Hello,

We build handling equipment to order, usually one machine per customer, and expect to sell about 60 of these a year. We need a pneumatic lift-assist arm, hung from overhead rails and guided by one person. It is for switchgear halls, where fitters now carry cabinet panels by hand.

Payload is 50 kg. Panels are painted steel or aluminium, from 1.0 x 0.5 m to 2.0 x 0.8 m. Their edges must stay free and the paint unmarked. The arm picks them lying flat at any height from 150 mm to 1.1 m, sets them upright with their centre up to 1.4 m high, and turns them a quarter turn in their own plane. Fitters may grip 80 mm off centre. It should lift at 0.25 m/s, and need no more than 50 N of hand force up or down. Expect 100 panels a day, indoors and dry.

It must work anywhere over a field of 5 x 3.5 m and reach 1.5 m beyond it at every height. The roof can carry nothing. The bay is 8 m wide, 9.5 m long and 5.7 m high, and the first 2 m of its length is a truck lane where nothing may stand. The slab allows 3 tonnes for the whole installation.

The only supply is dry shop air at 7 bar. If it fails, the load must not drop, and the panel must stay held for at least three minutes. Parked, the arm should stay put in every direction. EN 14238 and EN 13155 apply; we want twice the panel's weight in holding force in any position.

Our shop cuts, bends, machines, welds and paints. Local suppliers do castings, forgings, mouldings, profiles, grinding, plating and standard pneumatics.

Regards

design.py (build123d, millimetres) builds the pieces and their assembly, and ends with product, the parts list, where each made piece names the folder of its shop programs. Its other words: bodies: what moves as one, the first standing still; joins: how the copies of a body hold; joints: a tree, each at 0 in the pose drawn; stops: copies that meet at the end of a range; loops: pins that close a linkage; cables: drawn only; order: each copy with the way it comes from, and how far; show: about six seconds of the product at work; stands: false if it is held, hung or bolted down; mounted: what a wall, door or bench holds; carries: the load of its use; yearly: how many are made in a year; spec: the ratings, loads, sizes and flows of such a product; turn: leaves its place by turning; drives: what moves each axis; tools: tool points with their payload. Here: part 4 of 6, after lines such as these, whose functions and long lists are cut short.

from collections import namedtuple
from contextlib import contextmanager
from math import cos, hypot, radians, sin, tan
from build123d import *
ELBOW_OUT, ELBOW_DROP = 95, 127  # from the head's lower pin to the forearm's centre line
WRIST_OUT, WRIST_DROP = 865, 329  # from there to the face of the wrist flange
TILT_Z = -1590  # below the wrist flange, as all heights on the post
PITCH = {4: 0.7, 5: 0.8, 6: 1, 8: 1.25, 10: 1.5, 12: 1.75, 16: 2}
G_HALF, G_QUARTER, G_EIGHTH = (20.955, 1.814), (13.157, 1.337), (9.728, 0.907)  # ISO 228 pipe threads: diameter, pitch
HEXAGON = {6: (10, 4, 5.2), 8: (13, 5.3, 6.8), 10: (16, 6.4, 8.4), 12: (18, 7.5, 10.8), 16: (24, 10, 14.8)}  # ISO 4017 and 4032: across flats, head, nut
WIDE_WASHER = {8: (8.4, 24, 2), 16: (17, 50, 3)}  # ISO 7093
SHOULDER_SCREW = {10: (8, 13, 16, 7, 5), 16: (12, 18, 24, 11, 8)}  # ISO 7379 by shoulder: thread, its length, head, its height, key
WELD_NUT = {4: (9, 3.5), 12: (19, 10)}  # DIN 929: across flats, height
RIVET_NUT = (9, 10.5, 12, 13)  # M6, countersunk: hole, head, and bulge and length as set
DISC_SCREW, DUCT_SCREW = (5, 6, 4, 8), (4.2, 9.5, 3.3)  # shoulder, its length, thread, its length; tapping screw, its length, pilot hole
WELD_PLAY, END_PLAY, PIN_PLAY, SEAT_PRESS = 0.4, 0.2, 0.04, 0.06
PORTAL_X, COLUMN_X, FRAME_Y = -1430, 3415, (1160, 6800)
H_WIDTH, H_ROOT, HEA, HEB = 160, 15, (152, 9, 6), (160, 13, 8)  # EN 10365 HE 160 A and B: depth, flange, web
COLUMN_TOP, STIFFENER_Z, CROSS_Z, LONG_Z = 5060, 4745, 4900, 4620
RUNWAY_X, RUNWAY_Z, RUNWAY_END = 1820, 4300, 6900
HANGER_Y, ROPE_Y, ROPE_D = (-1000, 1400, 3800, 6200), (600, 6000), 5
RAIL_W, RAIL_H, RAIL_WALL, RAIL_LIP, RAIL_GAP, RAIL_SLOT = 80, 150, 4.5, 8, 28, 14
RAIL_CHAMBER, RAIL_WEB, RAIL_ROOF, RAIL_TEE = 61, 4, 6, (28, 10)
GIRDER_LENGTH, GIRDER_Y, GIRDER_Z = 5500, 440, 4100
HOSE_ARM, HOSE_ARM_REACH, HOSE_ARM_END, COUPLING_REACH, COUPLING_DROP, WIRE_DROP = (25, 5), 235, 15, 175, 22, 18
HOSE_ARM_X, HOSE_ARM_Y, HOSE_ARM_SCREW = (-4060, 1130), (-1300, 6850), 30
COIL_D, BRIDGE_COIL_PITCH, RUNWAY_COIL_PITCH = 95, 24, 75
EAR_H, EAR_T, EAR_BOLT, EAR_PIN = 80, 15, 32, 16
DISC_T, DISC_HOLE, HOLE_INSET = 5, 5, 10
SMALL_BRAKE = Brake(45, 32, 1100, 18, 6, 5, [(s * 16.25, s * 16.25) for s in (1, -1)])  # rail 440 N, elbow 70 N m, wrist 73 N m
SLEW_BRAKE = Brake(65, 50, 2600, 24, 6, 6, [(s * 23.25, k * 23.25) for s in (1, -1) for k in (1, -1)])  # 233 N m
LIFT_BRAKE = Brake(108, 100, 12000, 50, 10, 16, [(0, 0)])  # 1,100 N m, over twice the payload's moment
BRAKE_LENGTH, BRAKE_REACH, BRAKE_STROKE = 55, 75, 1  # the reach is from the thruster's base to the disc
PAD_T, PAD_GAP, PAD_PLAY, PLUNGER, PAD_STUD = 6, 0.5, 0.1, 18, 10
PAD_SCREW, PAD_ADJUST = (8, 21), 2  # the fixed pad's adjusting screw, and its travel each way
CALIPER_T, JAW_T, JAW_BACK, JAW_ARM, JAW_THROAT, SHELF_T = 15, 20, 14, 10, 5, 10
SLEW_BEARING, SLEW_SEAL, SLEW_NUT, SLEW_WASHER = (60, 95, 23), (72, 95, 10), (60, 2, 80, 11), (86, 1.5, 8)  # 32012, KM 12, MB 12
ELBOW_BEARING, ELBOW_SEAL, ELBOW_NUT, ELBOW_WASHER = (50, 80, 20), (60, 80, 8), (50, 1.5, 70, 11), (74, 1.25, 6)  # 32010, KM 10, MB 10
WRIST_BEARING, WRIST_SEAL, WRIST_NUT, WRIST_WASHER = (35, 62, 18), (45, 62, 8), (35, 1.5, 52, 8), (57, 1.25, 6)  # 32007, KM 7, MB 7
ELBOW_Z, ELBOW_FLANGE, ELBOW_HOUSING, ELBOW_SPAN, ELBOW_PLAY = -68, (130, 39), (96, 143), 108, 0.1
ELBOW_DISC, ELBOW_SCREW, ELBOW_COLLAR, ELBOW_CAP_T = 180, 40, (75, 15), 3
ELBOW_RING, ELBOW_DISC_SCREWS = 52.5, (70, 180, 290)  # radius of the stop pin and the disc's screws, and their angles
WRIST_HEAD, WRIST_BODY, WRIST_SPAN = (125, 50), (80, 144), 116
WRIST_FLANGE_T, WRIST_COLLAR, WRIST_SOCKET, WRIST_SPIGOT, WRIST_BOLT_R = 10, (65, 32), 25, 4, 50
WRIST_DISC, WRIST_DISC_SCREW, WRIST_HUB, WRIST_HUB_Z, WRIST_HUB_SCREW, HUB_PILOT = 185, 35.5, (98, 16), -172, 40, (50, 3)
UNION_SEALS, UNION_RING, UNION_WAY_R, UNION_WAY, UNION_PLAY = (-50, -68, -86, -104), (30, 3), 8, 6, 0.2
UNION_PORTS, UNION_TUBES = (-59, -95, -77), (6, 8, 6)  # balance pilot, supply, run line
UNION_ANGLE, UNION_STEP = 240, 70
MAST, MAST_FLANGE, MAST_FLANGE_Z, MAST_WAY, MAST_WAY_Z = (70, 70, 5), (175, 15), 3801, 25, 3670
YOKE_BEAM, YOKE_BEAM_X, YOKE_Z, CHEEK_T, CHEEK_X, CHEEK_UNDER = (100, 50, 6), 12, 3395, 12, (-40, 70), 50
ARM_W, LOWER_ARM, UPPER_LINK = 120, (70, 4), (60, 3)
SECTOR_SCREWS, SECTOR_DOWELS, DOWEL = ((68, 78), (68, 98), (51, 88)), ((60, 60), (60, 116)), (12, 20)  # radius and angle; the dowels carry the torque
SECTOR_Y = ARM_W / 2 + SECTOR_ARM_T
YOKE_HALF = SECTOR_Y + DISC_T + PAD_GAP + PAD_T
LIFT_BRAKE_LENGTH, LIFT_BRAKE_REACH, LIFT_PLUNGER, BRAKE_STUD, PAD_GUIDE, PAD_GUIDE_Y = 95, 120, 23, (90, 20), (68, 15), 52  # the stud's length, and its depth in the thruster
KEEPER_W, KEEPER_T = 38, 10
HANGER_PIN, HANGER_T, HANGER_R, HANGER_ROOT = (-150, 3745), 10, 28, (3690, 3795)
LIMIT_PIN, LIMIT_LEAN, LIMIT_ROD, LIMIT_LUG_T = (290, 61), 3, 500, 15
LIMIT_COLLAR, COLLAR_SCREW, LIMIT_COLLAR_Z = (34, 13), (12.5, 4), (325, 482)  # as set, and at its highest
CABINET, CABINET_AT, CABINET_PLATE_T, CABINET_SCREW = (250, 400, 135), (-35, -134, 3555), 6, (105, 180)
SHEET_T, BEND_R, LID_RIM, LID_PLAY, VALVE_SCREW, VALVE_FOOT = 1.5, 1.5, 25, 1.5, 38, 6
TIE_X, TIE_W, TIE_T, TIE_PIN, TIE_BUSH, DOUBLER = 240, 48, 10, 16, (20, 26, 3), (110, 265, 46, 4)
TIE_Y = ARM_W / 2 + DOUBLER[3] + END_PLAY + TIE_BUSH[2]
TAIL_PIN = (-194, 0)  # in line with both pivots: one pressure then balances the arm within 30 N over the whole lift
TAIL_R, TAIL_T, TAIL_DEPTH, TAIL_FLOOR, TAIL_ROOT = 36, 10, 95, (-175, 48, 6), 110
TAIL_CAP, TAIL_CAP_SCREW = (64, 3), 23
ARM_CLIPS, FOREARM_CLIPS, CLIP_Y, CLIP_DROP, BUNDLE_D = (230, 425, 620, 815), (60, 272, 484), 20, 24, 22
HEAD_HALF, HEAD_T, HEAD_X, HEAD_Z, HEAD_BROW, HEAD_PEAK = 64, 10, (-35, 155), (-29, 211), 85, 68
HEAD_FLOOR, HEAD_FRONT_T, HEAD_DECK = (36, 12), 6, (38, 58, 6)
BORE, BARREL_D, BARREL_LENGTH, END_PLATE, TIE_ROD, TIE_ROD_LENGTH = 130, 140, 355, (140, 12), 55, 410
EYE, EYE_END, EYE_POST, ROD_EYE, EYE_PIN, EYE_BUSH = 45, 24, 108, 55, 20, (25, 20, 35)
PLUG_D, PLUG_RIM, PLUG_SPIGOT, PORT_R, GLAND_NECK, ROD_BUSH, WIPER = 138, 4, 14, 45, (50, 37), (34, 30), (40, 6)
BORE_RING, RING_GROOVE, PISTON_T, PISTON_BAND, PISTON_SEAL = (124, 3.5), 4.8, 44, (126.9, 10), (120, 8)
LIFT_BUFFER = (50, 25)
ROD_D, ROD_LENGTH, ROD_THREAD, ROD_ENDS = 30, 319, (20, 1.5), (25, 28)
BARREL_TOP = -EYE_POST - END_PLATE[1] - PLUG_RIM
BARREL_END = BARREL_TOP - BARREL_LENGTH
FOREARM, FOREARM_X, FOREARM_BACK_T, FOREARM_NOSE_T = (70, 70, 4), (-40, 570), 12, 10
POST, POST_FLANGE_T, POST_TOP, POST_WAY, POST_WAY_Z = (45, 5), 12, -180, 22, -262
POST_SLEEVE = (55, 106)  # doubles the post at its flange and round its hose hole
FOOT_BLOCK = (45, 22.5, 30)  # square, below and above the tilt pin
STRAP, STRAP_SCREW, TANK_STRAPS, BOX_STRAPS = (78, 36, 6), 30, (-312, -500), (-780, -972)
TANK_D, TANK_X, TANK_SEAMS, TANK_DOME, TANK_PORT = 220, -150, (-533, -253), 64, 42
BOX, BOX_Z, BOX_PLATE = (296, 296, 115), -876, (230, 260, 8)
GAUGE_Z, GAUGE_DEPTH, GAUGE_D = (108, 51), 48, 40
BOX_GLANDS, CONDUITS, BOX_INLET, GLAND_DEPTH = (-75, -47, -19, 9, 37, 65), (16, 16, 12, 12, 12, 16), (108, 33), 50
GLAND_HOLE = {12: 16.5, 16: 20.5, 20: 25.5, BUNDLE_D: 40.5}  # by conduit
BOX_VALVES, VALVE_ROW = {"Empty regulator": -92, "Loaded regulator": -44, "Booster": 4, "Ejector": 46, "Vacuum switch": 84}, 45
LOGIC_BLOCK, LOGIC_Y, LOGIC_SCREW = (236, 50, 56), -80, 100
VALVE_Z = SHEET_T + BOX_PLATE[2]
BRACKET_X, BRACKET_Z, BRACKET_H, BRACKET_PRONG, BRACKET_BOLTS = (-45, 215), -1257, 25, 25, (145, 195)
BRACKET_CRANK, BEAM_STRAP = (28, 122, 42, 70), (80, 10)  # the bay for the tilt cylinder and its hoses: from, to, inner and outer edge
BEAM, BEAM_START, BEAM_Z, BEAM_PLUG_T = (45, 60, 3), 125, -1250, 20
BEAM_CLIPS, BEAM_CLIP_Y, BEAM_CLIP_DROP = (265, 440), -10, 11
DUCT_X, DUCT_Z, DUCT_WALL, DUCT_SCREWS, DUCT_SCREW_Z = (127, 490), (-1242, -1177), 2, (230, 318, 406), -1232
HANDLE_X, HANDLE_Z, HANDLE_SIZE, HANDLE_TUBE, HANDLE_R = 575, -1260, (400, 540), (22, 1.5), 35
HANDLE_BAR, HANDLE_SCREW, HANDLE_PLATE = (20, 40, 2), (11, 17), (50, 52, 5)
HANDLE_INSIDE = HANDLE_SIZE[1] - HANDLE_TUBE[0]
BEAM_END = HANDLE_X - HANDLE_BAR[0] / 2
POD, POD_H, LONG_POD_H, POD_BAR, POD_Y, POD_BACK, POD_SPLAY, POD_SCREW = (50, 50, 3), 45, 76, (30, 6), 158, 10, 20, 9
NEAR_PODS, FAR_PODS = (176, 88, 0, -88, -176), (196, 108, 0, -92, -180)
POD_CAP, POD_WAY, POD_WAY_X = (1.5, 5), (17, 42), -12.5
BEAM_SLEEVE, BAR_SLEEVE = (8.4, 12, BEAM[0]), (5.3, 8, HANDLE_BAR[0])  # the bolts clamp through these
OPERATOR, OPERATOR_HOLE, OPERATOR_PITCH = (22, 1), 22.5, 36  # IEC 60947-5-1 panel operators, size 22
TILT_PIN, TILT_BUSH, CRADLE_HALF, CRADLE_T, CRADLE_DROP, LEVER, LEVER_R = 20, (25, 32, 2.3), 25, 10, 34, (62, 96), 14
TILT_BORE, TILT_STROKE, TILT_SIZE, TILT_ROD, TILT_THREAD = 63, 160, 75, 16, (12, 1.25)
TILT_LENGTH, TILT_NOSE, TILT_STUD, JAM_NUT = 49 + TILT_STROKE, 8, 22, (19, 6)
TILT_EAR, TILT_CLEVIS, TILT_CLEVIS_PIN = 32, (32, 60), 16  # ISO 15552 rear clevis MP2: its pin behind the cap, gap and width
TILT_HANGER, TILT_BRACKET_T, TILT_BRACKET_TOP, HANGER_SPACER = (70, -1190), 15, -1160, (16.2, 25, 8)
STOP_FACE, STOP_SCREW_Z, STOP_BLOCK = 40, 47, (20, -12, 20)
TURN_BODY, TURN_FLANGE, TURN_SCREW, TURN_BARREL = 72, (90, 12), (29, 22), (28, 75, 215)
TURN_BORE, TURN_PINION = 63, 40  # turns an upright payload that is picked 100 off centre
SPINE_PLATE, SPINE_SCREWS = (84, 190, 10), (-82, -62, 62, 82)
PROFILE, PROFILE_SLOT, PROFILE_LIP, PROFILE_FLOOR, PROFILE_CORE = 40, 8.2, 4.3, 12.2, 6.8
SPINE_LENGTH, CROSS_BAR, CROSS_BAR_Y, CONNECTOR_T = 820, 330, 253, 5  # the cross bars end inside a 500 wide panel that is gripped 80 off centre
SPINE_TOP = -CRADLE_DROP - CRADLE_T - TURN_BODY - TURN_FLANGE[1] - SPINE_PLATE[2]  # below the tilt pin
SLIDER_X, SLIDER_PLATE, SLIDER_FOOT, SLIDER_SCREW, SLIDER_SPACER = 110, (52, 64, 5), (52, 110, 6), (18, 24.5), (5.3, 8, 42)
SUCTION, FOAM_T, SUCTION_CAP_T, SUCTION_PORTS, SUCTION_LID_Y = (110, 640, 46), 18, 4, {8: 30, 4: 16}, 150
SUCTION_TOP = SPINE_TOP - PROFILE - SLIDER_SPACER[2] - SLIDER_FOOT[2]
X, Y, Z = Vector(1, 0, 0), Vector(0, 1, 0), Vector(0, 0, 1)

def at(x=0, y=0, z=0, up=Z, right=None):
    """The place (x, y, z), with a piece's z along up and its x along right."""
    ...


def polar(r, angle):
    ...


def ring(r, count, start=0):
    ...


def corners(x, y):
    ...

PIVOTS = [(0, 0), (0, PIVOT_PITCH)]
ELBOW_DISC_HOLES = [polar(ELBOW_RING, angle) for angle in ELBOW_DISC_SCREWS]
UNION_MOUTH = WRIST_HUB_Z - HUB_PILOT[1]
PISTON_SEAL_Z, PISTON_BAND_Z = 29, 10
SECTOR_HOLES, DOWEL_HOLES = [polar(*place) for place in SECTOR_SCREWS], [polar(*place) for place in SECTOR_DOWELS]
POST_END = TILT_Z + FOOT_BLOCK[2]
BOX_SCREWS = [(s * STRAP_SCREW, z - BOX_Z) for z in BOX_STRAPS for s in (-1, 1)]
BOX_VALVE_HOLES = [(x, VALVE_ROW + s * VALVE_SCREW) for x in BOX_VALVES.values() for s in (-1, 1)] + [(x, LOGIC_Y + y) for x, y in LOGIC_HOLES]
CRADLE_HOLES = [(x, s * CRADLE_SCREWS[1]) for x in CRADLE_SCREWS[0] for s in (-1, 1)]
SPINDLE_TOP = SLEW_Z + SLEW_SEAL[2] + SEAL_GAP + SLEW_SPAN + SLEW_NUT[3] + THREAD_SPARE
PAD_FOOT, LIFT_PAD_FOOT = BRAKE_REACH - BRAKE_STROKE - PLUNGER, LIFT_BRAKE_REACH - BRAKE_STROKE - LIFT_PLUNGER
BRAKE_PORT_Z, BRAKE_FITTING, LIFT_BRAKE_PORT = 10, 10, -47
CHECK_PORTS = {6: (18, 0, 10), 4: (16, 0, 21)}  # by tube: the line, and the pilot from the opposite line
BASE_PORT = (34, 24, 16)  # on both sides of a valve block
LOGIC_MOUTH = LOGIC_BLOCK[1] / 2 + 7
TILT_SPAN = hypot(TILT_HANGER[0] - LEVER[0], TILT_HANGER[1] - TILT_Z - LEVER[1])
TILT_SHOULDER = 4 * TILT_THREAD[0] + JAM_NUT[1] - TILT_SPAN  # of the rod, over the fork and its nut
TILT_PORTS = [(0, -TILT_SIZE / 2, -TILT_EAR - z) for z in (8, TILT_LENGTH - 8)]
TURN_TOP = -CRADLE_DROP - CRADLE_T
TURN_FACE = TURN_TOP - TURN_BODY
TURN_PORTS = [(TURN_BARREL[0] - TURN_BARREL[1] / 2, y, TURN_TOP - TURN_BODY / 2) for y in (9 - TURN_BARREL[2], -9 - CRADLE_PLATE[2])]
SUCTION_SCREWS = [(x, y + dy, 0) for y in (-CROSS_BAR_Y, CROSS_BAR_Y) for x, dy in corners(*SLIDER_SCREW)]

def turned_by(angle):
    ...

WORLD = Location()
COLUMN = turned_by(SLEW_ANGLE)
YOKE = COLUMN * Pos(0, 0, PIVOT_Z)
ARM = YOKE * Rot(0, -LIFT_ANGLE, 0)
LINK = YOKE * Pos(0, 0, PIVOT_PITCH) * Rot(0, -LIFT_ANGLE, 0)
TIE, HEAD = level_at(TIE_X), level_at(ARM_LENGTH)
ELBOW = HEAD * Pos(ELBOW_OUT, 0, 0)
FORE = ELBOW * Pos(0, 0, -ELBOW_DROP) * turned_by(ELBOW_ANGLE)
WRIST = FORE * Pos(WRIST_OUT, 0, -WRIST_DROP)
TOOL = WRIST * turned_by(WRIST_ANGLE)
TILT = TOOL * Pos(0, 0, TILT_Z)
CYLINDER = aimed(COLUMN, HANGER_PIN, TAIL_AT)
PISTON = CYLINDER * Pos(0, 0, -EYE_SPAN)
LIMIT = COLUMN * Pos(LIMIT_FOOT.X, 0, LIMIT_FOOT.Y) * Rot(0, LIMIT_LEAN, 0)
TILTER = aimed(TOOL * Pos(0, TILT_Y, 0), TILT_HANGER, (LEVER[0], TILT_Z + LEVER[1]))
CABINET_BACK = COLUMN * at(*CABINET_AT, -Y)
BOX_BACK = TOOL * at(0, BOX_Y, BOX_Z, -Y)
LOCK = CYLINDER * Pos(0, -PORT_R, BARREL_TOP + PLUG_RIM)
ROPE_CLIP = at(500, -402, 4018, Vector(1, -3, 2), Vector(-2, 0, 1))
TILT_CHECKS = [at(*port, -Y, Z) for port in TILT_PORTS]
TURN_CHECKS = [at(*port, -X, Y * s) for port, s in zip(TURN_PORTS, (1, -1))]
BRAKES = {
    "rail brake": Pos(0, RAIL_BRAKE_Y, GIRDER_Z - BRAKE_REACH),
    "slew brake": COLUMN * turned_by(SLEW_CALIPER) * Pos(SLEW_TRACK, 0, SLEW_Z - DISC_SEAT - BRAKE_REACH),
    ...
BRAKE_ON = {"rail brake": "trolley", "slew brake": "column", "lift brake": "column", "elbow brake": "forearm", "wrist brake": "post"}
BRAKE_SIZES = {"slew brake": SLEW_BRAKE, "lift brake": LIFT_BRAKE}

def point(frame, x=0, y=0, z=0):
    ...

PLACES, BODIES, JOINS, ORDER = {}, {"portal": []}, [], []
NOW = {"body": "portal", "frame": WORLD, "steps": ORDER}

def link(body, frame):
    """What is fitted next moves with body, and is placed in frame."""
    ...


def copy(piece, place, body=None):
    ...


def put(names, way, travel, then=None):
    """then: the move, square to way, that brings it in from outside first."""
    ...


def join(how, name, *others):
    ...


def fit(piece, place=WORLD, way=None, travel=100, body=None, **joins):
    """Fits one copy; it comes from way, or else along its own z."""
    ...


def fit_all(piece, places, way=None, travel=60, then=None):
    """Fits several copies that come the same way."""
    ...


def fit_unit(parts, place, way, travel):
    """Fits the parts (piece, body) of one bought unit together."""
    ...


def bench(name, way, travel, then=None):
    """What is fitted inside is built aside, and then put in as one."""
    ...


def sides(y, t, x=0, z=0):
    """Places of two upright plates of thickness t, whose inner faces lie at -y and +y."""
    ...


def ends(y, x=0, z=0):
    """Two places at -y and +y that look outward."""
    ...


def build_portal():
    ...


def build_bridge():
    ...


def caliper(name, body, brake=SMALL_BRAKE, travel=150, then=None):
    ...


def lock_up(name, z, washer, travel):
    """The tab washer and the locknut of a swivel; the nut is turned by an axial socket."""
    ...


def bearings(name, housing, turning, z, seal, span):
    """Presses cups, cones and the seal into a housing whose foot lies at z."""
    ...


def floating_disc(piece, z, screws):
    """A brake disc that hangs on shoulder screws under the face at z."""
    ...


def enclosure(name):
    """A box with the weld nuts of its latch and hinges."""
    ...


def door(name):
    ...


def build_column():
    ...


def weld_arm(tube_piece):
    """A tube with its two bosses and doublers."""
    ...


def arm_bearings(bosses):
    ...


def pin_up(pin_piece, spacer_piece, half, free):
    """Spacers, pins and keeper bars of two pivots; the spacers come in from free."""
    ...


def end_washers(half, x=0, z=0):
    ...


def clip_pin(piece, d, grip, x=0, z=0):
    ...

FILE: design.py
def build_parallelogram():
    link("upper link", YOKE)
    with bench("upper link", -Z, 500):
        link("upper link", LINK)
        tube, bosses = weld_arm("Upper link")
        arm = fit("Sector arm", at(0, SECTOR_Y, 0, -Y), Y, weld=(tube, bosses[0][0]))
        saddle = fit("Limit saddle", at(LIMIT_PIN[0], 0, UPPER_LINK[0] / 2), weld=tube)
        fit("Limit lug", at(LIMIT_PIN[0], LIMIT_LUG_T / 2, LIMIT_PIN[1], -Y), Z, weld=saddle)
        arm_bearings(bosses)
        join("press", arm, *fit_all("Sector dowel", [at(x, ARM_W / 2, z, Y) for x, z in DOWEL_HOLES]))
        fit("Brake sector", at(0, SECTOR_Y + DISC_T, 0, -Y), Y)
        fit_all("Disc screw", [at(x, SECTOR_Y, z, Y) for x, z in SECTOR_HOLES])
    link("lower arm", ARM)
    with bench("lower arm", -Z, 300):
        tube, bosses = weld_arm("Lower arm")
        tails = [fit("Tail plate", place, Y * s, weld=(tube, bosses[0][0])) for place, s in zip(sides(MAST[1] / 2, TAIL_T), (-1, 1))]
        fit("Tail floor", at(0, 0, -TAIL_DEPTH), -Z, weld=tails)
        arm_bearings(bosses)
        fit_all("Hose clip", [at(x, CLIP_Y, -LOWER_ARM[0] / 2, -Z) for x in ARM_CLIPS])
    link("column", YOKE)
    pin_up("Yoke pin", "Yoke spacer", YOKE_HALF + CHEEK_T, -X)
    link("head", HEAD)
    with bench("head", X, 300):
        floor = fit("Head floor", at(ELBOW_OUT, 0, HEAD_Z[0]))
        front = fit("Head front", at(HEAD_X[1] - HEAD_FRONT_T, 0, 0, X), weld=floor)
        deck = fit("Head deck", at(ELBOW_OUT, 0, HEAD_DECK[1]), weld=front)
        for place, rib, s in zip(sides(HEAD_HALF, HEAD_T), sides(HEAD_HALF + HEAD_T, KEEPER_T), (-1, 1)):
            side = fit("Head side", place, Y * s, weld=(floor, front, deck))
            fit("Head rib", rib, Y * s, weld=side)
    pin_up("Head pin", "Head spacer", HEAD_HALF + HEAD_T, -X)
    for body, frame in (("lower arm", ARM), ("upper link", LINK)):
        link(body, frame)
        fit("Tie pin", at(TIE_X, 0, 0, Y), travel=180)
    for body, place, s in zip(("far tie link", "near tie link"), sides(TIE_Y, TIE_T), (-1, 1)):
        link(body, TIE)
        with bench(body, Y * s, 60):
            tie = fit("Tie link", place)
            for _, z in PIVOTS:
                fit("Tie bush", at(0, s * TIE_Y, z, Y * -s), press=tie)
    for body, frame in (("lower arm", ARM), ("upper link", LINK)):
        link(body, frame)
        end_washers(TIE_Y + TIE_T + END_PLAY, TIE_X)
    link("limit rod", LIMIT)
    clip_pin("Limit pin", 16, 32)


def eye_bushes(eye):
    for place in ends(EYE / 2):
        fit("Eye bush", place, press=eye)


def build_cylinder():
    link("cylinder", CYLINDER)
    plate_t, plate_z = END_PLATE[1], BARREL_END - PLUG_RIM
    with bench("lift cylinder", -X, 400):
        with bench("cylinder top", Z, 100):
            plate = fit("Cylinder top plate", at(0, 0, -EYE_POST - plate_t))
            eye_bushes(fit("Cylinder eye", at(0, 0, -EYE_POST), weld=plate))
        with bench("cylinder head", -Z, 100):
            fit("Cylinder head", at(0, 0, BARREL_TOP))
            fit("Head seal", at(0, 0, BARREL_TOP - PLUG_SPIGOT / 2), -Z, 30)
            fit("Head buffer", at(0, 0, BARREL_TOP - PLUG_SPIGOT, -Z))
        fit_all("Lock valve", [CYLINDER.inverse() * LOCK], travel=30, then=Y * -100)
        fit("Barrel", at(0, 0, BARREL_END), -Z)
        link("piston", PISTON)
        low = ROD_EYE + ROD_LENGTH
        with bench("piston", -Z, 300):
            fit("Rod buffer", at(0, 0, low - LIFT_BUFFER[1]), press=fit("Piston rod", at(0, 0, ROD_EYE)))
            fit("Piston", at(0, 0, low))
            fit("Piston seal", at(0, 0, low + PISTON_SEAL_Z + 0.5), Z, 30)
            NOW["steps"].append({"put": [copy("Guide band", at(0, 0, low + PISTON_BAND_Z + 0.15))], "in_place": "opened"})
        link("cylinder", CYLINDER)
        neck = plate_z - GLAND_NECK[1]
        with bench("cylinder gland", -Z, 300):
            gland = fit("Cylinder gland", at(0, 0, BARREL_END))
            fit("Rod bush", at(0, 0, neck + WIPER[1]), -Z, press=gland)
            fit("Rod wiper", at(0, 0, neck + WIPER[1], -Z), press=gland)
        fit("Cylinder foot plate", at(0, 0, plate_z - plate_t), -Z, 300)
        fit("Silencer", at(-PORT_R, 0, plate_z, -Z))
        holes, top = corners(TIE_ROD, TIE_ROD), (-EYE_POST + plate_z - plate_t + TIE_ROD_LENGTH) / 2
        fit_all("Tie rod", [at(x, y, top) for x, y in holes], travel=TIE_ROD_LENGTH + 20)
        fit_all("Locknut M10", [at(x, y, -EYE_POST) for x, y in holes])
        fit_all("Locknut M10", [at(x, y, plate_z - plate_t, -Z) for x, y in holes])
        link("piston", PISTON)
        with bench("rod eye", -Z, 60):
            eye_bushes(fit("Rod eye", at(0, 0, -EYE_END)))
    half = MAST[1] / 2 + HANGER_T
    link("column", COLUMN * Pos(HANGER_PIN[0], 0, HANGER_PIN[1]))
    fit("Eye pin", at(up=Y))
    end_washers(half)
    link("lower arm", ARM * Pos(TAIL_PIN[0], 0, TAIL_PIN[1]))
    fit("Eye pin", at(up=Y))
    for place, s in zip(sides(half, TAIL_CAP[1]), (-1, 1)):
        fit("Tail cap", place, Y * s)
        fit_all("Button screw M5x12", [at(x, s * (half + TAIL_CAP[1]), z, Y * s) for x, z in ring(TAIL_CAP_SCREW, 3, 30)])


def build_forearm():
    link("head", ELBOW)
    with bench("elbow cartridge", -Z, 200):
        housing = fit("Elbow housing", at(0, 0, ELBOW_Z))
        nut_z = bearings("Elbow", housing, "forearm", ELBOW_Z, ELBOW_SEAL, ELBOW_SPAN)
        fit("Elbow stop pin", at(ELBOW_RING, 0, ELBOW_Z), -Z, glue=housing)
        floating_disc("Elbow disc", ELBOW_Z, ELBOW_DISC_HOLES)
    fit_all("Button screw M8x50", [at(x, y, ELBOW_Z, -Z) for x, y in corners(ELBOW_SCREW, ELBOW_SCREW)], travel=70)
    link("forearm", FORE)
    with bench("forearm", -Z, 250):
        tube = fit("Forearm", at(FOREARM_X[0], 0, 0, X), Z)
        fit("Elbow spindle", weld=tube)
        back = fit("Forearm back", at(FOREARM_X[0], 0, 0, -X, -Y), weld=tube)
        fit("Elbow shelf", FORE.inverse() * BRAKES["elbow brake"] * Pos(0, 0, -SHELF_T), -X, weld=back)
        nose = fit("Forearm nose", at(FOREARM_X[1], 0, 0, X), weld=tube)
        neck = fit("Gooseneck", way=X, weld=nose)
        fit("Wrist flange", at(WRIST_OUT, 0, -WRIST_DROP), -Z, weld=neck)
        fit_all("Hose clip", [at(x, 0, -FOREARM[1] / 2, -Z) for x in FOREARM_CLIPS])
        fit("Elbow buffer", at(0, 0, FOREARM[1] / 2, Z, -X), glue=back)
    lock_up("Elbow", nut_z + ELBOW_DROP, ELBOW_WASHER, 200)
    link("head", ELBOW)
    fit("Elbow cap", at(0, 0, ELBOW_Z + ELBOW_HOUSING[1]), travel=200, press=housing)
    caliper("elbow brake", "forearm", travel=40, then=Y * -200)
    link("forearm", WRIST)
    foot, fittings = -WRIST_BODY[1], {6: "Fitting G1/8", 8: "Supply fitting"}
    with bench("wrist", -Z, 100):
        housing = fit("Wrist housing")
        nut_z = bearings("Wrist", housing, "post", foot, WRIST_SEAL, WRIST_SPAN)
        way = Vector(*polar(1, UNION_ANGLE))
        for z, d in zip(UNION_PORTS, UNION_TUBES):
            fit(fittings[d], at(*(way * WRIST_BODY[0] / 2 + Z * z), way, Z))
        floating_disc("Wrist disc", foot, ring(WRIST_DISC_SCREW, 4, 45))
        link("post", TOOL)
        with bench("wrist spindle", -Z, 200):
            fit("Wrist spindle")
            for z in UNION_SEALS[::-1]:
                fit("Union O-ring", at(0, 0, z), travel=130)
            for (x, y), d in zip(ring(UNION_WAY_R, 3), UNION_TUBES):
                fit(fittings[d], at(x, y, UNION_MOUTH, -Z))
        lock_up("Wrist", nut_z, WRIST_WASHER, 100)
    link("forearm", WRIST)
    holes = ring(WRIST_BOLT_R, 6, 30)
    fit_all("Bolt M8x70", [at(x, y, WRIST_FLANGE_T) for x, y in holes], travel=80)
    fit_all("Locknut M8", [at(x, y, -WRIST_HEAD[1], -Z) * turned_by(30 + 30 * (k % 3 == 1)) for k, (x, y) in enumerate(holes)], travel=20)


def build_control_box():
    link("post", BOX_BACK)
    (w, h, _), box = BOX, enclosure("control box")
    fit("Valve plate", at(0, 0, SHEET_T), travel=160)
    fit_all("Cap screw M6x14", [at(x, y, -STRAP[2], -Z) for x, y in BOX_SCREWS])
    for name, x in BOX_VALVES.items():
        fit(name, at(x, VALVE_ROW, VALVE_Z, Z, Y), travel=160)
    fit("Logic valve block", at(0, LOGIC_Y, VALVE_Z), travel=160)
    fit("Whistle", at(LOGIC_SCREW, LOGIC_Y, VALVE_Z + LOGIC_BLOCK[2]))
    fit_all("Cap screw M5x12", [at(x, y, VALVE_Z + VALVE_FOOT) for x, y in BOX_VALVE_HOLES], travel=160)
    for piece, z in zip(("Gauge", "Vacuum gauge"), GAUGE_Z):
        fit(piece, at(w / 2, z, GAUGE_DEPTH, X), clamp=box)
    for x, d in zip(BOX_GLANDS, CONDUITS):
        fit(f"Hose gland {int(GLAND_HOLE[d])}", at(x, -h / 2, GLAND_DEPTH, -Y), snap=box)
    fit("Hose gland 25", at(BOX_INLET[0], h / 2, BOX_INLET[1], Y), snap=box)
    door("control box")


def pod_bar_frame(s):
    return TOOL * Pos(HANDLE_X - POD_BACK, s * POD_Y, HANDLE_Z) * turned_by(s * POD_SPLAY)


POD_IN = (POD_BAR[1] + POD[1]) / 2
POD_VALVES = {-1: [["Lit button"], ["Knob valve"], ["Knob valve"], ["Push button"], ["Knob valve"]],
              1: [["Push button"] * 2, ["Selector"], ["Stop button"], ["Selector"], ["Push button"] * 2]}


def build_pod(operators, down):
    (w, h, wall), (piece, height) = POD, ("Long pod", LONG_POD_H) if operators[1:] else ("Pod", POD_H)
    with bench(f"pod {len(PLACES.get('Pod cap', [])) // 2 + 1}", X, 100):
        tube = fit(piece)
        for k, valve in enumerate(operators):
            z = (k - (len(operators) - 1) / 2) * OPERATOR_PITCH
            fit("Panel nut", at(w / 2 - wall, 0, z, -X), Z if z > 0 else -Z, 50)
            fit(valve, at(w / 2, 0, z, X))
    fit("Locknut M6", at(0, h / 2 - wall, 0, -Y), down, 50)
    fit("Button screw M6x16", at(0, h / 2 + POD_BAR[1], 0, Y), travel=18)
    for s in (-1, 1):
        fit("Pod cap", at(0, 0, s * height / 2, Z * s), travel=12, press=tube)


def build_handle():
    link("post", TOOL)
    half = BEAM[0] / 2
    with bench("handle beam", X, 200):
        beam = fit("Handle beam", at(BEAM_START, 0, BEAM_Z, X), Z)
        fit("Beam cap", at(BEAM_START, 0, BEAM_Z, -X), press=beam)
        fit("Beam plug", at(BEAM_END - BEAM_PLUG_T, 0, BEAM_Z, X))
        for place in ends(half, BEAM_END - BEAM_PLUG_T / 2, BEAM_Z):
            fit("Button screw M6x12", place)
        fit_all("Beam sleeve", [at(x, -half, BRACKET_Z, Y) for x in BRACKET_BOLTS])
        fit_all("Beam clip", [at(x, BEAM_CLIP_Y, BEAM_Z - BEAM[1] / 2, -Z) for x in BEAM_CLIPS])
    fit("Beam strap", at(0, half + BEAM_STRAP[1], BRACKET_Z, -Y), Y)
    fit_all("Bolt M8x70", [at(x, half + BEAM_STRAP[1], BRACKET_Z, Y) for x in BRACKET_BOLTS], travel=100)
    fit("Hose duct", at(DUCT_X[0], 0, DUCT_Z[1], X), Z)
    for s in (-1, 1):
        fit_all("Duct screw", [at(x, s * (half + DUCT_WALL), DUCT_SCREW_Z, Y * s) for x in DUCT_SCREWS])
    with bench("handle", X, 200):
        bows = [fit("Handle bow", at(HANDLE_X, 0, HANDLE_Z, X), Y)]
        bows.append(fit("Handle bow", at(HANDLE_X, 0, HANDLE_Z, -X, -Y), -Y, weld=bows))
        fit("Handle bar", at(HANDLE_X, 0, HANDLE_Z - HANDLE_INSIDE / 2), X, weld=bows)
        fit_all("Handle sleeve", [at(BEAM_END, y, BEAM_Z + z, X) for y, z in corners(*HANDLE_SCREW)])
        for s, piece, bow in ((1, "Far pod bar", bows[0]), (-1, "Near pod bar", bows[1])):
            link("post", pod_bar_frame(s))
            fit(piece, at(0, 0, -HANDLE_INSIDE / 2), X, weld=bow)
        for s, heights in ((1, FAR_PODS), (-1, NEAR_PODS)):
            for z, operators in zip(heights, POD_VALVES[s]):
                link("post", pod_bar_frame(s) * at(-POD_SCREW, -s * POD_IN, z, Z * s))
                build_pod(operators, -Z * s)
    link("post", TOOL * Pos(HANDLE_X + HANDLE_BAR[0] / 2, 0, BEAM_Z))
    fit("Handle plate", at(up=X))
    fit_all("Cap screw M5x40", [at(HANDLE_PLATE[2], y, z, X) for y, z in corners(*HANDLE_SCREW)])


def build_post():
    link("post", TOOL)
    r = POST[0] / 2
    with bench("post", -Z, 100):
        post = fit("Post", at(0, 0, POST_END))
        collar = fit("Post sleeve", at(0, 0, WRIST_HUB_Z - POST_FLANGE_T), travel=150, weld=post)
        fit("Wrist shelf", TOOL.inverse() * BRAKES["wrist brake"] * Pos(0, 0, -SHELF_T), weld=collar)
        fit("Post flange", at(0, 0, WRIST_HUB_Z - POST_FLANGE_T), weld=(post, collar))
        bracket = fit("Handle bracket", at(0, 0, BRACKET_Z - BRACKET_H / 2), -Z, 350, weld=post)
        fit("Tilt bracket", at(0, r + TILT_BRACKET_T, TILT_HANGER[1], -Y), Y, weld=(post, bracket))
        stop = (-r - STOP_BLOCK[0] / 2, TILT_Z + STOP_SCREW_Z, X)
        fit("Stop block", at(STOP_BLOCK[1], *stop), -Y, weld=post)
        foot = fit("Post foot", at(0, 0, TILT_Z - FOOT_BLOCK[1]), -Z, weld=post)
        for z in TANK_STRAPS:
            fit("Post strap", at(-r, 0, z, -X), weld=post)
        for z in BOX_STRAPS:
            fit("Post strap", at(0, -r, z, -Y), weld=post)
        for place in ends(FOOT_BLOCK[0] / 2, z=TILT_Z):
            fit("Tilt bush", place, press=foot)
        fit("Post grommet", at(0, -POST_SLEEVE[0] / 2, POST_WAY_Z, -Y), press=(collar, post))
        with bench("tilt stop", X, 60):
            fit("Bolt M8x30", at(STOP_FACE - HEXAGON[8][1], *stop))
            fit("Nut M8", at(STOP_BLOCK[2], *stop), -X)
    fit_all("Cap screw M8x25", [at(x, y, WRIST_HUB_Z - POST_FLANGE_T, -Z) for x, y in ring(WRIST_HUB_SCREW, 4)], travel=28)
    caliper("wrist brake", "post")
    link("post", TOOL)
    fit("Air tank", at(TANK_X), -X, 200)
    fit_all("Cap screw M6x14", [at(-r, s * STRAP_SCREW, z, X) for z in TANK_STRAPS for s in (-1, 1)])
    build_control_box()


def slot_screw(screw, place, through, along, travel):
    """A screw through so much metal into a slot nut, which slides in along the slot."""
    fit("Slot nut", place, along, travel)
    return screw, place * Pos(0, 0, through)


def build_gripper():
    link("cradle", TILT)
    with bench("cradle", -Z, 150):
        plate = fit("Cradle plate", at(0, 0, TURN_TOP))
        for piece, place in zip(("Cradle cheek", "Cradle lever"), sides(CRADLE_HALF, CRADLE_T)):
            fit(piece, place, Z, weld=plate)
        fit_unit((("Turn cylinder", None), ("Turn flange", "gripper")), WORLD, -Z, 100)
        fit_all("Cap screw M8x20", [at(x, y, -CRADLE_DROP) for x, y in CRADLE_HOLES])
        fit_all("Check valve", TURN_CHECKS)
    fit("Tilt pin", at(up=Y))
    end_washers(CRADLE_HALF + CRADLE_T)
    link("tilt cylinder", TILTER)
    with bench("tilt cylinder", X, 300):
        fit_unit((("Tilt cylinder", None), ("Tilt piston", "tilt piston")), WORLD, X, 100)
        fit_all("Check valve", TILT_CHECKS)
        fit("Rod nut", at(0, 0, TILT_SHOULDER, -Z), body="tilt piston")
        fit("Tilt clevis", at(0, 0, -TILT_SPAN), -Z, body="tilt piston")
    fit_all("Hanger spacer", ends(TILT_BRACKET_T / 2 + END_PLAY), X)
    clip_pin("Hanger pin", TILT_CLEVIS_PIN, TILT_CLEVIS[1])
    link("tilt piston", TILTER)
    clip_pin("Lever pin", 12, 24, z=-TILT_SPAN)
    link("gripper", TILT * Pos(0, 0, SPINE_TOP))
    half, under = PROFILE / 2, -2 * PROFILE
    with bench("gripper", -Z, 100):
        spine = fit("Spine", at(0, SPINE_LENGTH / 2, -half, -Y), Z)
        screws = [slot_screw("Cap screw M8x20", at(0, y, 0, Z, Y), SPINE_PLATE[2], -Y, SPINE_LENGTH / 2 + y + 20) for y in SPINE_SCREWS[::-1]]
        fit("Spine plate")
        for screw in screws:
            fit(*screw)
        for sy in (-1, 1):
            y = sy * CROSS_BAR_Y
            bar = fit("Cross bar", at(-CROSS_BAR / 2, y, under + half, X), -Z)
            for s in (-1, 1):
                screws = [slot_screw("Button screw M8x16", at(s * half, y, -half, X * s, Y), CONNECTOR_T, Y * sy, SPINE_LENGTH / 2 - CROSS_BAR_Y + 20),
                          slot_screw("Button screw M8x16", at(s * PROFILE, y, -PROFILE), CONNECTOR_T, X * s, CROSS_BAR / 2)]
                fit("Cross connector", at(s * half, y, -PROFILE, Z, X * s))
                for screw in screws:
                    fit(*screw, travel=18)
                knob = slot_screw("Star knob", at(s * SLIDER_X, y, -PROFILE), SLIDER_PLATE[2], X * s, CROSS_BAR / 2)
                fit("Slider plate", at(s * SLIDER_X, y, -PROFILE))
                fit(*knob)
                stop = slot_screw("Button screw M8x12", at(s * (CROSS_BAR / 2 - 15), y, -PROFILE), WIDE_WASHER[8][2], X * s, 50)
                fit("Wide washer M8", at(s * (CROSS_BAR / 2 - 15), y, -PROFILE))
                fit(*stop)
                fit("Profile cap", at(s * CROSS_BAR / 2, y, under + half, X * s), press=bar)
            fit("Profile cap", at(0, sy * SPINE_LENGTH / 2, -half, Y * sy), press=spine)
        for s in (-1, 1):
            top = SUCTION_TOP - SPINE_TOP
            fit_all("Slider spacer", [at(s * SLIDER_X + x, y, top + SLIDER_FOOT[2]) for x, y, _ in SUCTION_SCREWS], -Z)
            fit_all("Slider foot", [at(s * SLIDER_X, sy * CROSS_BAR_Y, top) for sy in (-1, 1)], -Z)
            unit = [copy("Suction bar", at(s * SLIDER_X, 0, top)), copy("Suction foam", at(s * SLIDER_X, 0, top - SUCTION[2])),
                    *[copy(cover, at(s * SLIDER_X, sy * SUCTION[1] / 2, top, Y * sy, X * -sy)) for sy, cover in ((-1, "Suction bar inlet"), (1, "Suction bar cover"))]]
            put(unit, [0, 0, -1], 100)
            fit_all("Cap screw M5x65", [at(s * SLIDER_X + x, y, SLIDER_PLATE[2] - PROFILE) for x, y, _ in SUCTION_SCREWS], travel=80)
    fit_all("Cap screw M8x20", [at(x, y, 0, -Z) for x, y in corners(*TURN_SCREW)])


build_portal()
build_bridge()
build_column()
build_parallelogram()
build_cylinder()
build_forearm()
build_post()
build_gripper()
build_handle()


# ================================================================ materials and finishes
YELLOW, RED, BLUE, GREY = "#f0ac0c paint", "#b3201c paint", "#1668b3 paint", "#a9aba6 paint"
S235, S355, ZINC, ALU = "mild steel S235", "structural steel S355", "zinc steel", "aluminium"

MADE = [
    (S235, BLUE, "Column foot, Column cap, Column stiffener, Knee plate, Haunch, Haunch foot, Splice plate, Fish plate, Stool, Stool plate"),
    (S235, YELLOW, "Trolley bar, Trolley stay, Trolley trimmer, Trolley plate, Trolley ear, Slew shelf, Elbow shelf, Mast flange, "
                   "Brake guard, Keeper bar, Cylinder hanger, Limit floor, Limit rib, Cabinet strut, Cabinet plate, Cylinder top plate, Cylinder foot plate, "
                   "Cylinder eye, Arm doubler, Tail plate, Tail floor, Tie link, Limit lug, Head side, Head front, Head deck, Head rib, Forearm back, Forearm nose"),
    (S355, YELLOW, "Rail brake shelf, Slew flange, Limit saddle, Head floor, Slew housing, Mast, Yoke beam, Yoke cheek, Brake cheek, Pad guide, Sector arm, Barrel, "
                   "Lower arm, Upper link, Pivot boss, Forearm, Gooseneck, Wrist flange"),
    (S235, RED, "Wrist shelf, Post strap, Post foot, Stop block, Beam strap, Handle plate, Pod, Long pod"),
    (S355, RED, "Post, Post sleeve, Post flange, Handle bracket, Tilt bracket"),
    (S235, ZINC, "Stop nut plate, Hose arm, Slew sleeve, Slew disc, Elbow disc, Wrist disc, Tail cap, Rod eye, Yoke spacer, Head spacer, "
                 "Limit block, Cradle cheek, Cradle lever, Cradle plate, Slider plate"),
    (S355, ZINC, "Brake sector, Caliper plate, Caliper jaw, Slew caliper plate, Slew caliper jaw"),
    (S355, "steel", "Slew spindle, Elbow spindle"),
    ("rubber", "black rubber", "Elbow buffer"),
    ("alloy steel 42CrMo4", "steel", "Wrist spindle"),
    ("alloy steel 42CrMo4", "blackened steel", "Elbow stop pin"),
    ("hardened shaft steel", "steel", "Yoke pin, Head pin, Tie pin, Eye pin, Tilt pin"),
    ("steel C45", ZINC, "Limit pin, Lever pin, Hanger pin"),
    ("hardened shaft steel", "chrome", "Piston rod"),
    ("phosphor bronze", "bronze", "Eye bush"),
    ("aluminium 6063-T6", ALU, "Runway, Far runway, Girder, End tie, Spine, Cross bar, Handle beam, Hose duct"),
    ("aluminium 6061-T6", ALU, "Slew cap, Elbow housing, Elbow cap, Wrist housing, Cylinder head, Cylinder gland, Piston, Valve plate, Beam plug, Spine plate, Slider foot"),
    ("steel DC01", GREY, "Cabinet, Cabinet door"),
    ("steel DC01", RED, "Control box, Control box door"),
    ("stainless steel 304", "stainless steel", "Handle bow, Handle bar, Near pod bar, Far pod bar"),
]
PIECES = {name: {"folder": name.lower().replace(" ", "_"), "material": material, "finish": finish} for material, finish, names in MADE for name in names.split(", ")}


def female(size, start, end):
    d, pitch = size if isinstance(size, tuple) else (size, PITCH[size])
    return {"male": False, "d": d, "pitch": pitch, "from": list(start), "to": list(end)}


def male(size, length):
    return female(size, (0, 0, 0), (0, 0, -length)) | {"male": True}


def buy(name, what, material="steel", finish=ZINC, grams=None, threads=None, **words):
    PIECES[name] = {"bought": what, "material": material, "finish": finish, **words} | ({"grams": grams} if grams else {}) | ({"threads": threads} if threads else {})


# Screws without a locknut are set with medium thread-locker, as are both ends of the piston rod; port threads take sealant.
for piece_name in PLACES:
    for kind, standard in (("Cap screw", "ISO4762"), ("Button screw", "ISO7380"), ("Bolt", "ISO4017"), ("Nut", "ISO4032"), ("Locknut", "ISO7040"), ("E-clip", "DIN6799")):
        if piece_name.startswith(kind + " "):
            PIECES[piece_name] = {"bought": standard + piece_name[len(kind):], "finish": ZINC}
PIECES["Duct screw"] = {"bought": "TAPPING {}x{}".format(*DUCT_SCREW), "finish": ZINC}
PIECES["Limit rod"] = {"bought": f"ROD M16x{LIMIT_ROD - 34}", "finish": ZINC}
PIECES["Tie rod"] = {"bought": f"ROD M10x{TIE_ROD_LENGTH}", "finish": YELLOW}
PIECES["Brake stud"] = {"bought": f"ROD M{LIFT_BRAKE.screw}x{BRAKE_STUD[0]}", "finish": ZINC}
PIECES["Sector dowel"] = {"bought": "ISO2338 {}x{}".format(*DOWEL), "finish": "steel"}
PIECES["Head seal"] = {"bought": "ORING {}x{}".format(*BORE_RING), "material": "rubber NBR"}
PIECES["Union O-ring"] = {"bought": "ORING 30x3", "material": "rubber NBR"}
PIECES["Piston rod"]["threads"] = [male(ROD_THREAD, ROD_ENDS[0]), male(ROD_THREAD, 0) | {"from": [0, 0, ROD_LENGTH], "to": [0, 0, ROD_LENGTH + ROD_ENDS[1]]}]
PIECES["Piston"]["threads"] = [female(ROD_THREAD, (0, 0, 0), (0, 0, ROD_ENDS[1] + 3))]
PIECES["Rod eye"]["threads"] = [female(ROD_THREAD, (0, 0, ROD_EYE + EYE_END), (0, 0, ROD_EYE + EYE_END - ROD_ENDS[0] - 4))]
BLACK, RUBBER = "black plastic", "black rubber"
for piece_name, section in (("Portal column", "A"), ("Cross beam", "A"), ("Near long beam", "B"), ("Far long beam", "B")):
    buy(piece_name, f"rolled section HE 160 {section}, EN 10365, sawn and drilled by the stockholder as {piece_name.lower()}", S235, BLUE)
buy("Rivet nut", "blind rivet nut M6, countersunk", threads=[female(6, (0, 0, -RAIL_WALL - 1.5), (0, 0, -RIVET_NUT[3]))], set=True)
buy("Wide washer M8", "ISO 7093 washer M8")
buy("Wide washer M16", "ISO 7093 washer M16")
buy("Rail hanger", "rigid crane rail hanger with beam clamp and slot clamp, 10 kN", grams=2600)
buy("Rail joint", "crane rail joint with slot clamp", grams=1900)
buy("Bridge carriage", "crane rail carriage 600 kg with counter-rollers and slot clamp", grams=1700)
buy("Trolley carriage", "crane rail carriage 600 kg with counter-rollers and lug", grams=1400)
buy("Eye carriage", "crane rail carriage 600 kg with counter-rollers, lug and safety eye", grams=1450)
buy("Rope clip", "DIN 741 wire rope clip 5")
buy("Rail nut", "crane rail slot nut M8", threads=[female(8, (0, 0, -RAIL_ROOF), (0, 0, 1 - RAIL_ROOF - RAIL_TEE[1]))])
buy("Rail buffer", "cellular polyurethane crane rail buffer 70 x 52 x 65 with steel sleeve", "rubber", RUBBER, 100)
buy("Rail cap", "ribbed crane rail end cap 150 x 80", "PA6", BLACK, 90)
buy("Corner bracket", "die-cast corner bracket 80 x 80", "aluminium", ALU)
for swivel, number, sizes, seal, lock, weights in (("Slew", 32012, SLEW_BEARING, SLEW_SEAL, SLEW_NUT, (200, 390)), ("Elbow", 32010, ELBOW_BEARING, ELBOW_SEAL, ELBOW_NUT, (130, 240)),
                                                   ("Wrist", 32007, WRIST_BEARING, WRIST_SEAL, WRIST_NUT, (80, 145))):
    for part, weight in zip(("cup", "cone"), weights):
        buy(f"{swivel} bearing {part}", "taper roller bearing {} X, {} x {} x {}".format(number, *sizes), finish="steel", grams=weight)
    buy(f"{swivel} seal", "radial lip seal {} x {} x {} NBR".format(*seal), "rubber NBR", RUBBER)
    buy(f"{swivel} locknut", "DIN 981 locknut KM {}, M{}x{}".format(lock[0] // 5, *lock), threads=[female(lock[:2], (0, 0, 0), (0, 0, lock[3]))])
    buy(f"{swivel} tab washer", f"DIN 5406 tab washer MB {lock[0] // 5}", finish="steel")
for part, weight in (("outer", 80), ("inner", 90)):
    buy(f"Pivot bearing {part}", "double-row ball bearing 3006-2RS, 30 x 55 x 19", finish="steel", grams=weight)
INLET = "flanged rotary air inlet with push-in sockets 12 and 4, 10 bar"
buy("Inlet body", INLET, "aluminium", ALU, 180)
buy("Inlet stem", INLET, grams=350)
for kind, brake, rod_end, weights in (("", SMALL_BRAKE, BRAKE_LENGTH, (260, 80)), ("slew ", SLEW_BRAKE, BRAKE_LENGTH, (560, 190)), ("lift ", LIFT_BRAKE, LIFT_PAD_FOOT, (2700, 800))):
    what = f"spring-applied brake thruster {brake.newtons} N, stroke 3, with tandem pistons {brake.bore} that release it from 8 bar"
    mount = [female(brake.screw, (0, 0, 0), (0, 0, BRAKE_STUD[1] + 1))] * (brake is LIFT_BRAKE)
    buy(f"{kind}brake cylinder".capitalize(), what, "aluminium", "#b9b8aa paint", weights[0], mount)
    buy(f"{kind}brake piston".capitalize(), what, finish="chrome", grams=weights[1], threads=[female(brake.stud, (0, 0, rod_end), (0, 0, rod_end - PAD_STUD - 4))])
    buy(f"{kind}pad plunger".capitalize(), f"friction pad {brake.pad} on a steel plunger with self-locking M{brake.stud} stud", finish="steel", threads=[male(brake.stud, PAD_STUD)])
    pad_stud = (brake.stud, PAD_STUD) if brake is LIFT_BRAKE else PAD_SCREW
    buy(f"{kind}brake pad".capitalize(), f"friction pad {brake.pad} on M{pad_stud[0]} stud", finish="blackened steel", threads=[male(*pad_stud)])
buy("Disc screw", "shoulder screw 5 x 6, M4, class 12.9", finish="blackened steel", threads=[male(*DISC_SCREW[2:])])
buy("Head buffer", "polyurethane buffer 50 x 25 on M6 stud", "rubber", RUBBER, 60, [male(6, 6)])
buy("Rod buffer", "polyurethane buffer ring 30 x 50 x 25", "rubber", RUBBER)
buy("Guide band", "split PTFE guide strip 9.7 x 1.55 for bore 130", "PTFE", "brown plastic", flexible=True)
buy("Piston seal", "low-friction pneumatic lip seal 130 x 120 x 7 NBR, greased for life", "rubber NBR", RUBBER)
buy("Rod bush", "sintered bronze bush 30 x 34 x 30", "bronze", "bronze")
buy("Rod wiper", "rod wiper 30 x 40 x 6 NBR", "rubber NBR", RUBBER)
buy("Tie bush", "flanged sintered bronze bush 16 x 20 x 10", "bronze", "bronze")
buy("Tilt bush", "flanged sintered bronze bush 20 x 25 x 20", "bronze", "bronze")
buy("Silencer", "air silencer G1/4", "HDPE", "grey plastic", 25, [male(G_QUARTER, 9)])
buy("Supply fitting", "push-in fitting G1/8 for tube 8, with hexagon socket", "brass", "nickel", threads=[male(G_EIGHTH, 6)])
buy("Fitting G1/8", "push-in fitting G1/8 for tube 6", "brass", "nickel", threads=[male(G_EIGHTH, 6)])
buy("Limit clevis", "DIN 71752 clevis G16x32", threads=[female(16, (0, 0, 32), (0, 0, 64))])
buy("Tilt clevis", "DIN 71752 clevis G12x24 M12x1.25", threads=[female(TILT_THREAD, (0, 0, 24), (0, 0, 48))])
buy("Rod nut", "piston rod nut M12x1.25", threads=[female(TILT_THREAD, (0, 0, 0), (0, 0, JAM_NUT[1]))])
buy("Hanger spacer", "spacer sleeve {} x {} x {}".format(*HANGER_SPACER))
buy("Check valve", "pilot-operated check valve with exhaust throttle, banjo G1/8", "brass", BLACK, 45, [male(G_EIGHTH, 6)])
buy("Hose clip", "conduit clip 22 on M4 stud", "PA6", BLACK, threads=[male(4, 6)])
buy("Beam clip", "conduit clip 12 on M4 stud", "PA6", BLACK, threads=[male(4, 6)])
for size in (16, 20, 25, 40):
    buy(f"Hose gland {size}", f"snap-in hose gland {size}", "TPE", BLACK)
buy("Shut-off valve", "lockable shut-off and dump valve G1/2", "aluminium", "#6d6a60 paint", 380, [male(G_HALF, 12)])
buy("Bulkhead nut", "locknut G1/2", "brass", "nickel", threads=[female(G_HALF, (0, 0, 0), (0, 0, 6))])
buy("Filter regulator", "filter-regulator G1/2, 40 micron, 10 bar", "aluminium", ALU, 520)
buy("Amplifier", "pilot-operated precision regulator G1/2, 1500 l/min", "aluminium", ALU, 640)
buy("Lock valve", "pilot-operated stop valve G1/2 for a cylinder's port, closed both ways under 3 bar of pilot", "brass", "nickel", 260, [male(G_HALF, 14)])
buy("Brake valve", "quick-exhaust valves on a distributor base, two stations", "aluminium", ALU, 280)
buy("Empty regulator", "precision pressure regulator G1/4, 0 to 8 bar", "aluminium", ALU, 300)
buy("Loaded regulator", "precision pressure regulator G1/4, 0 to 8 bar", "aluminium", ALU, 300)
buy("Logic valve block", "pneumatic logic, directional, shuttle, reducing and throttle valves on a manifold, ten stations", "aluminium", ALU, 1500,
    [female(G_EIGHTH, (LOGIC_SCREW, 0, LOGIC_BLOCK[2]), (LOGIC_SCREW, 0, LOGIC_BLOCK[2] - 9))])
buy("Ejector", "multistage vacuum ejector, 55 Nl/min at 3.5 bar, with non-return valve, pneumatic air-saving control and blow-off", "aluminium", ALU, 320)
buy("Vacuum switch", "pneumatic vacuum-operated valve with two stages, 35 and 20 kPa", "aluminium", ALU, 150)
buy("Whistle", "pneumatic warning whistle G1/8", "brass", "nickel", 30, [male(G_EIGHTH, 6)])
buy("Gauge", "panel pressure gauge 40, 0 to 10 bar, with rear clamp", finish="chrome", grams=70)
buy("Vacuum gauge", "panel vacuum gauge 40, 0 to -1 bar, with red and green range and rear clamp", finish="chrome", grams=70)
for piece_name, what, weight in (("Toggle latch", "sprung toggle latch with claw", 18), ("Latch lever", "sprung toggle latch with claw", 12),
                                 ("Box leaf", "steel door hinge 48 with 90 degree stop", 28), ("Door leaf", "steel door hinge 48 with 90 degree stop", 16)):
    buy(piece_name, what, finish="chrome" if "latch" in what else "steel", grams=weight)
buy("Weld nut", "DIN 929 weld nut M4", finish="steel", threads=[female(4, (0, 0, -0.6), (0, 0, WELD_NUT[4][1]))])
buy("Weld nut M12", "DIN 929 weld nut M12", finish="steel", threads=[female(12, (0, 0, 0), (0, 0, WELD_NUT[12][1]))])
buy("Mast grommet", f"rubber grommet {MAST_WAY}", "rubber", RUBBER)
buy("Post grommet", f"rubber grommet {POST_WAY}", "rubber", RUBBER)
buy("Beam cap", "ribbed tube plug 60 x 45", "PA6", BLACK)
buy("Limit collar", "threaded slit clamp collar M16, 34 x 13", threads=[female(5, (COLLAR_SCREW[0], -0.8, LIMIT_COLLAR[1] / 2), (COLLAR_SCREW[0], -10, LIMIT_COLLAR[1] / 2))])
buy("Booster", "air pressure booster 2:1, G1/4, set to 10 bar", "aluminium", ALU, 840)
buy("Shoulder screw", "ISO 7379 shoulder screw 10 x 10, M8", finish="blackened steel", threads=[male(8, 13)])
buy("Carriage screw", "ISO 7379 shoulder screw 16 x 25, M12, with locking patch", finish="steel", threads=[male(*SHOULDER_SCREW[EAR_PIN][:2])])
buy("Eye bolt", "eye bolt M8x16", threads=[male(8, 16)])
buy("Hose coupling", "push-in hose coupling 12 on M8 stud", "brass", "nickel", threads=[male(8, 16)])
TANK_PAD = -TANK_X - POST[0] / 2 - STRAP[2]
buy("Air tank", "air receiver 12 l, 11 bar, with relief valve and drain", finish="#2b3036 paint", grams=5600,
    threads=[female(6, (TANK_PAD, s * STRAP_SCREW, z), (TANK_PAD - 12, s * STRAP_SCREW, z)) for z in TANK_STRAPS for s in (-1, 1)])
for piece_name, what, colour in (("Push button", "push button", BLACK), ("Lit button", "pressure indicator button", "#f0492c plastic"), ("Knob valve", "mushroom button", BLACK),
                                 ("Selector", "toggle lever", BLACK), ("Stop button", "latching stop button", "#d21f1a plastic")):
    buy(piece_name, f"3/2 panel air valve 22 with {what}", "PA6", colour, 45, [male(OPERATOR, 10)])
buy("Panel nut", "ring nut M22x1 for panel valves", "PA6", BLACK, threads=[female(OPERATOR, (0, 0, 0), (0, 0, 4))])
buy("Pod cap", "ribbed tube plug 50 x 50 with hose entry", "PA6", "#b3201c plastic")
buy("Beam sleeve", "spacer sleeve {} x {} x {}".format(*BEAM_SLEEVE))
buy("Handle sleeve", "spacer sleeve {} x {} x {}".format(*BAR_SLEEVE))
TILT_UNIT = f"air cylinder ISO 21287, bore {TILT_BORE}, stroke {TILT_STROKE}, with rear clevis MP2"
buy("Tilt cylinder", TILT_UNIT, "aluminium", "#cfcdbf paint", 1750, [female(G_EIGHTH, (x, y, z), (x, y + 8, z)) for x, y, z in TILT_PORTS])
buy("Tilt piston", TILT_UNIT, finish="chrome", grams=480, threads=[male(TILT_THREAD, 0) | {"from": [0, 0, TILT_SHOULDER], "to": [0, 0, TILT_SHOULDER - TILT_STUD]}])
TURN_UNIT = f"rack and pinion rotary air cylinder, bore {TURN_BORE}, pinion {TURN_PINION}, 90 degrees, with table bearing for 250 N m"
buy("Turn cylinder", TURN_UNIT, "aluminium", "#c8cbc8 paint", 3700,
    [female(8, (x, y, TURN_TOP), (x, y, TURN_TOP - 14)) for x, y in CRADLE_HOLES] + [female(G_EIGHTH, (x, y, z), (x + 8, y, z)) for x, y, z in TURN_PORTS])
buy("Turn flange", TURN_UNIT, grams=1300, threads=[female(8, (x, y, TURN_FACE - TURN_FLANGE[1]), (x, y, TURN_FACE)) for x, y in corners(*TURN_SCREW)])
buy("Slot nut", "slot nut M8 for slot 8", threads=[female(8, (0, 0, -PROFILE_LIP), (0, 0, -11))])
buy("Cross connector", "cross connector for profile 40 x 40", grams=110)
buy("Profile cap", "end cap for profile 40 x 40", "PA6", BLACK)
buy("Star knob", "star knob screw 32, M8x16", "PA6", BLACK, 20, [male(8, 16)])
buy("Slider spacer", "spacer sleeve 5.3 x 8 x 42")
AREA_GRIPPER = "vacuum area gripper 110 x 640 for an outside ejector, with check valves and sealing foam"
buy("Suction bar", AREA_GRIPPER, "aluminium", ALU, 2200, [female(5, p, (*p[:2], -14)) for p in SUCTION_SCREWS])
buy("Suction foam", AREA_GRIPPER, "foam", RUBBER, 120)
buy("Suction bar cover", AREA_GRIPPER, "aluminium", "#c4343c paint", 50)
buy("Suction bar inlet", AREA_GRIPPER, "aluminium", "#c4343c paint", 60)
PIECES = {name: PIECES[name] for name in PLACES}


# ================================================================ hoses
def hose(d, finish, *runs, widest=6):
    """A hose laid through the corners of runs (body, frame, corners); a corner's fourth number is its radius, else widest diameters or what its legs allow."""
    stops = [(body, Vector(point(frame, *p[:3]))) for body, frame, places in runs for p in places]
    radii = [(*p, widest * d)[3] for _, _, places in runs for p in places]
    legs = [b - a for (_, a), (_, b) in zip(stops, stops[1:])]
    ways = [leg.normalized() for leg in legs]
    bends = [0, *[tan(radians(a.get_angle(b)) / 2) for a, b in zip(ways, ways[1:])], 0]
    through = [(*stops[0], ways[0])]
    for k, (body, p) in enumerate(stops[1:-1], 1):
        reach = bends[k] * min(radii[k], *[legs[n].length / max(bends[n] + bends[n + 1], 0.001) for n in (k - 1, k)])
        through += [(body, p - ways[k - 1] * reach, ways[k - 1]), (body, p + ways[k] * reach, ways[k])]
    through.append((*stops[-1], ways[-1]))
    kept = [stop for stop, after in zip(through, through[1:]) if (after[1] - stop[1]).length > 1] + through[-1:]
    return {"d": d, "finish": finish, "through": [[body, [round(v, 2) for v in p], [round(v, 4) for v in way]] for body, p, way in kept]}


def coil(start, along, across, pitch, turns):
    """The corners of a recoil hose that hangs on its guide wire from start on."""
    r = COIL_D / 2
    middle = Vector(start) - Z * (r - 9)
    return [tuple(middle + along * (pitch * k / 4) + across * (x * r) + Z * (z * r)) for k, (x, z) in enumerate([(1, -1), (1, 1), (-1, 1), (-1, -1)] * turns)]


SUPPLY, PILOT, WIRE, AMBER = "#2f8fd8 plastic", "black plastic", "steel", "#d8c060 plastic"
FEED_X, FEED_Z, TOW_Y, TOW_Z = PORTAL_X + RUNWAY_X - HOSE_ARM_REACH, RUNWAY_Z + RAIL_H - WIRE_DROP, GIRDER_Y - HOSE_ARM_REACH, GIRDER_Z + RAIL_H - WIRE_DROP
FEED_COUPLING = (PORTAL_X + RUNWAY_X - COUPLING_REACH, RUNWAY_Z + RAIL_H - COUPLING_DROP)
TOW_COUPLING = (GIRDER_Y - COUPLING_REACH, GIRDER_Z + RAIL_H - COUPLING_DROP)
RUNWAY_COIL = coil((FEED_X, HOSE_ARM_Y[1] - 170, FEED_Z), -Y, -X, RUNWAY_COIL_PITCH, 80)
BRIDGE_COIL = coil((HOSE_ARM_X[1] - 30, TOW_Y, TOW_Z), -X, -Y, BRIDGE_COIL_PITCH, 38)
INLET_PORT, SHUT_OFF_Z = SPINDLE_TOP + 55, CABINET_AT[2] + CABINET[1] / 2 + 34
CABINET_SIDE_PORT, CABINET_FRONT_PORT, CABINET_TOP_PORT, CABINET_BASE_PORT = (SHEET_T + z for z in (33, 60, 64, BASE_PORT[2]))  # the valves' ports, from the back of their box
UNION_WAY_OUT, LOGIC_TOP = Vector(*polar(1, UNION_ANGLE)), LOGIC_Y + LOGIC_MOUTH
SLEEVE_TOP, HANDLE_SLEEVE, TILT_TEE, GRIPPER_TEE = (20, -56, -335), (564, -36), (70, -23, -1155), (-84, -80, -57)


def brake_port(name, lead=24):
    mouth = BRAKE_SIZES.get(name, SMALL_BRAKE).size / 2 + BRAKE_FITTING
    return BRAKE_ON[name], BRAKES[name], [(0, mouth + lead, BRAKE_PORT_Z), (0, mouth, BRAKE_PORT_Z)]


def check_port(body, frame, d, lead):
    x, y, z = CHECK_PORTS[d]
    return body, frame, [(x + lead, y, z), (x, y, z)]


def in_cabinet(*places):
    return "column", CABINET_BACK, places


def in_box(*places):
    return "post", BOX_BACK, places


def on_post(*places):
    return "post", TOOL, places


def conduit(k, *runs):
    """From the logic block down through the control box's k-th gland."""
    return hose(CONDUITS[k], RUBBER, in_box((BOX_GLANDS[k], LOGIC_Y - LOGIC_MOUTH, GLAND_DEPTH), (BOX_GLANDS[k], -205, GLAND_DEPTH)), *runs, widest=3.1)


def through_pods(s, aside, *heights):
    """Along a bar's pods, behind their valves; aside is toward the bar."""
    return "post", pod_bar_frame(s), [(POD_WAY_X - POD_SCREW, s * (aside - POD_IN), z) for z in heights]


def trolley_rope(frame):
    """A figure of eight from the clip through the carriage's eye, and from the clip round the trolley's side tube."""
    def fall(s, *along):
        return "trolley", frame * ROPE_CLIP, [(s * ROPE_D / 2, 0, z) for z in along]

    eye = ("trolley", frame, [(531, -420, 4072), (531, -462, 4072), (512, -458, 4034)])
    tube = ("trolley", frame, [(484, -364, 4021), (414, -364, 4021), (414, -364, 3959), (480, -364, 3959)])
    return hose(ROPE_D, WIRE, fall(1, -8, 14), eye, fall(-1, 14, -14), (*tube[:2], tube[2][::-1]), fall(1, -16, -8), widest=3)


def runway_rope(x, y):
    """An endless sling through an eye on the runway and round the long beam."""
    eye, side, top = RUNWAY_Z + RAIL_H + WIDE_WASHER[8][2] + WIRE_DROP, H_WIDTH / 2 + 8, LONG_Z + HEB[0] / 2 + 8
    half = [(0, eye), (30, eye), (side, top - HEB[0] - 12), (side, top)]
    return hose(ROPE_D, WIRE, ("portal", WORLD, [(x + dx, y, z) for dx, z in half] + [(x - dx, y, z) for dx, z in half[::-1]]), widest=3)
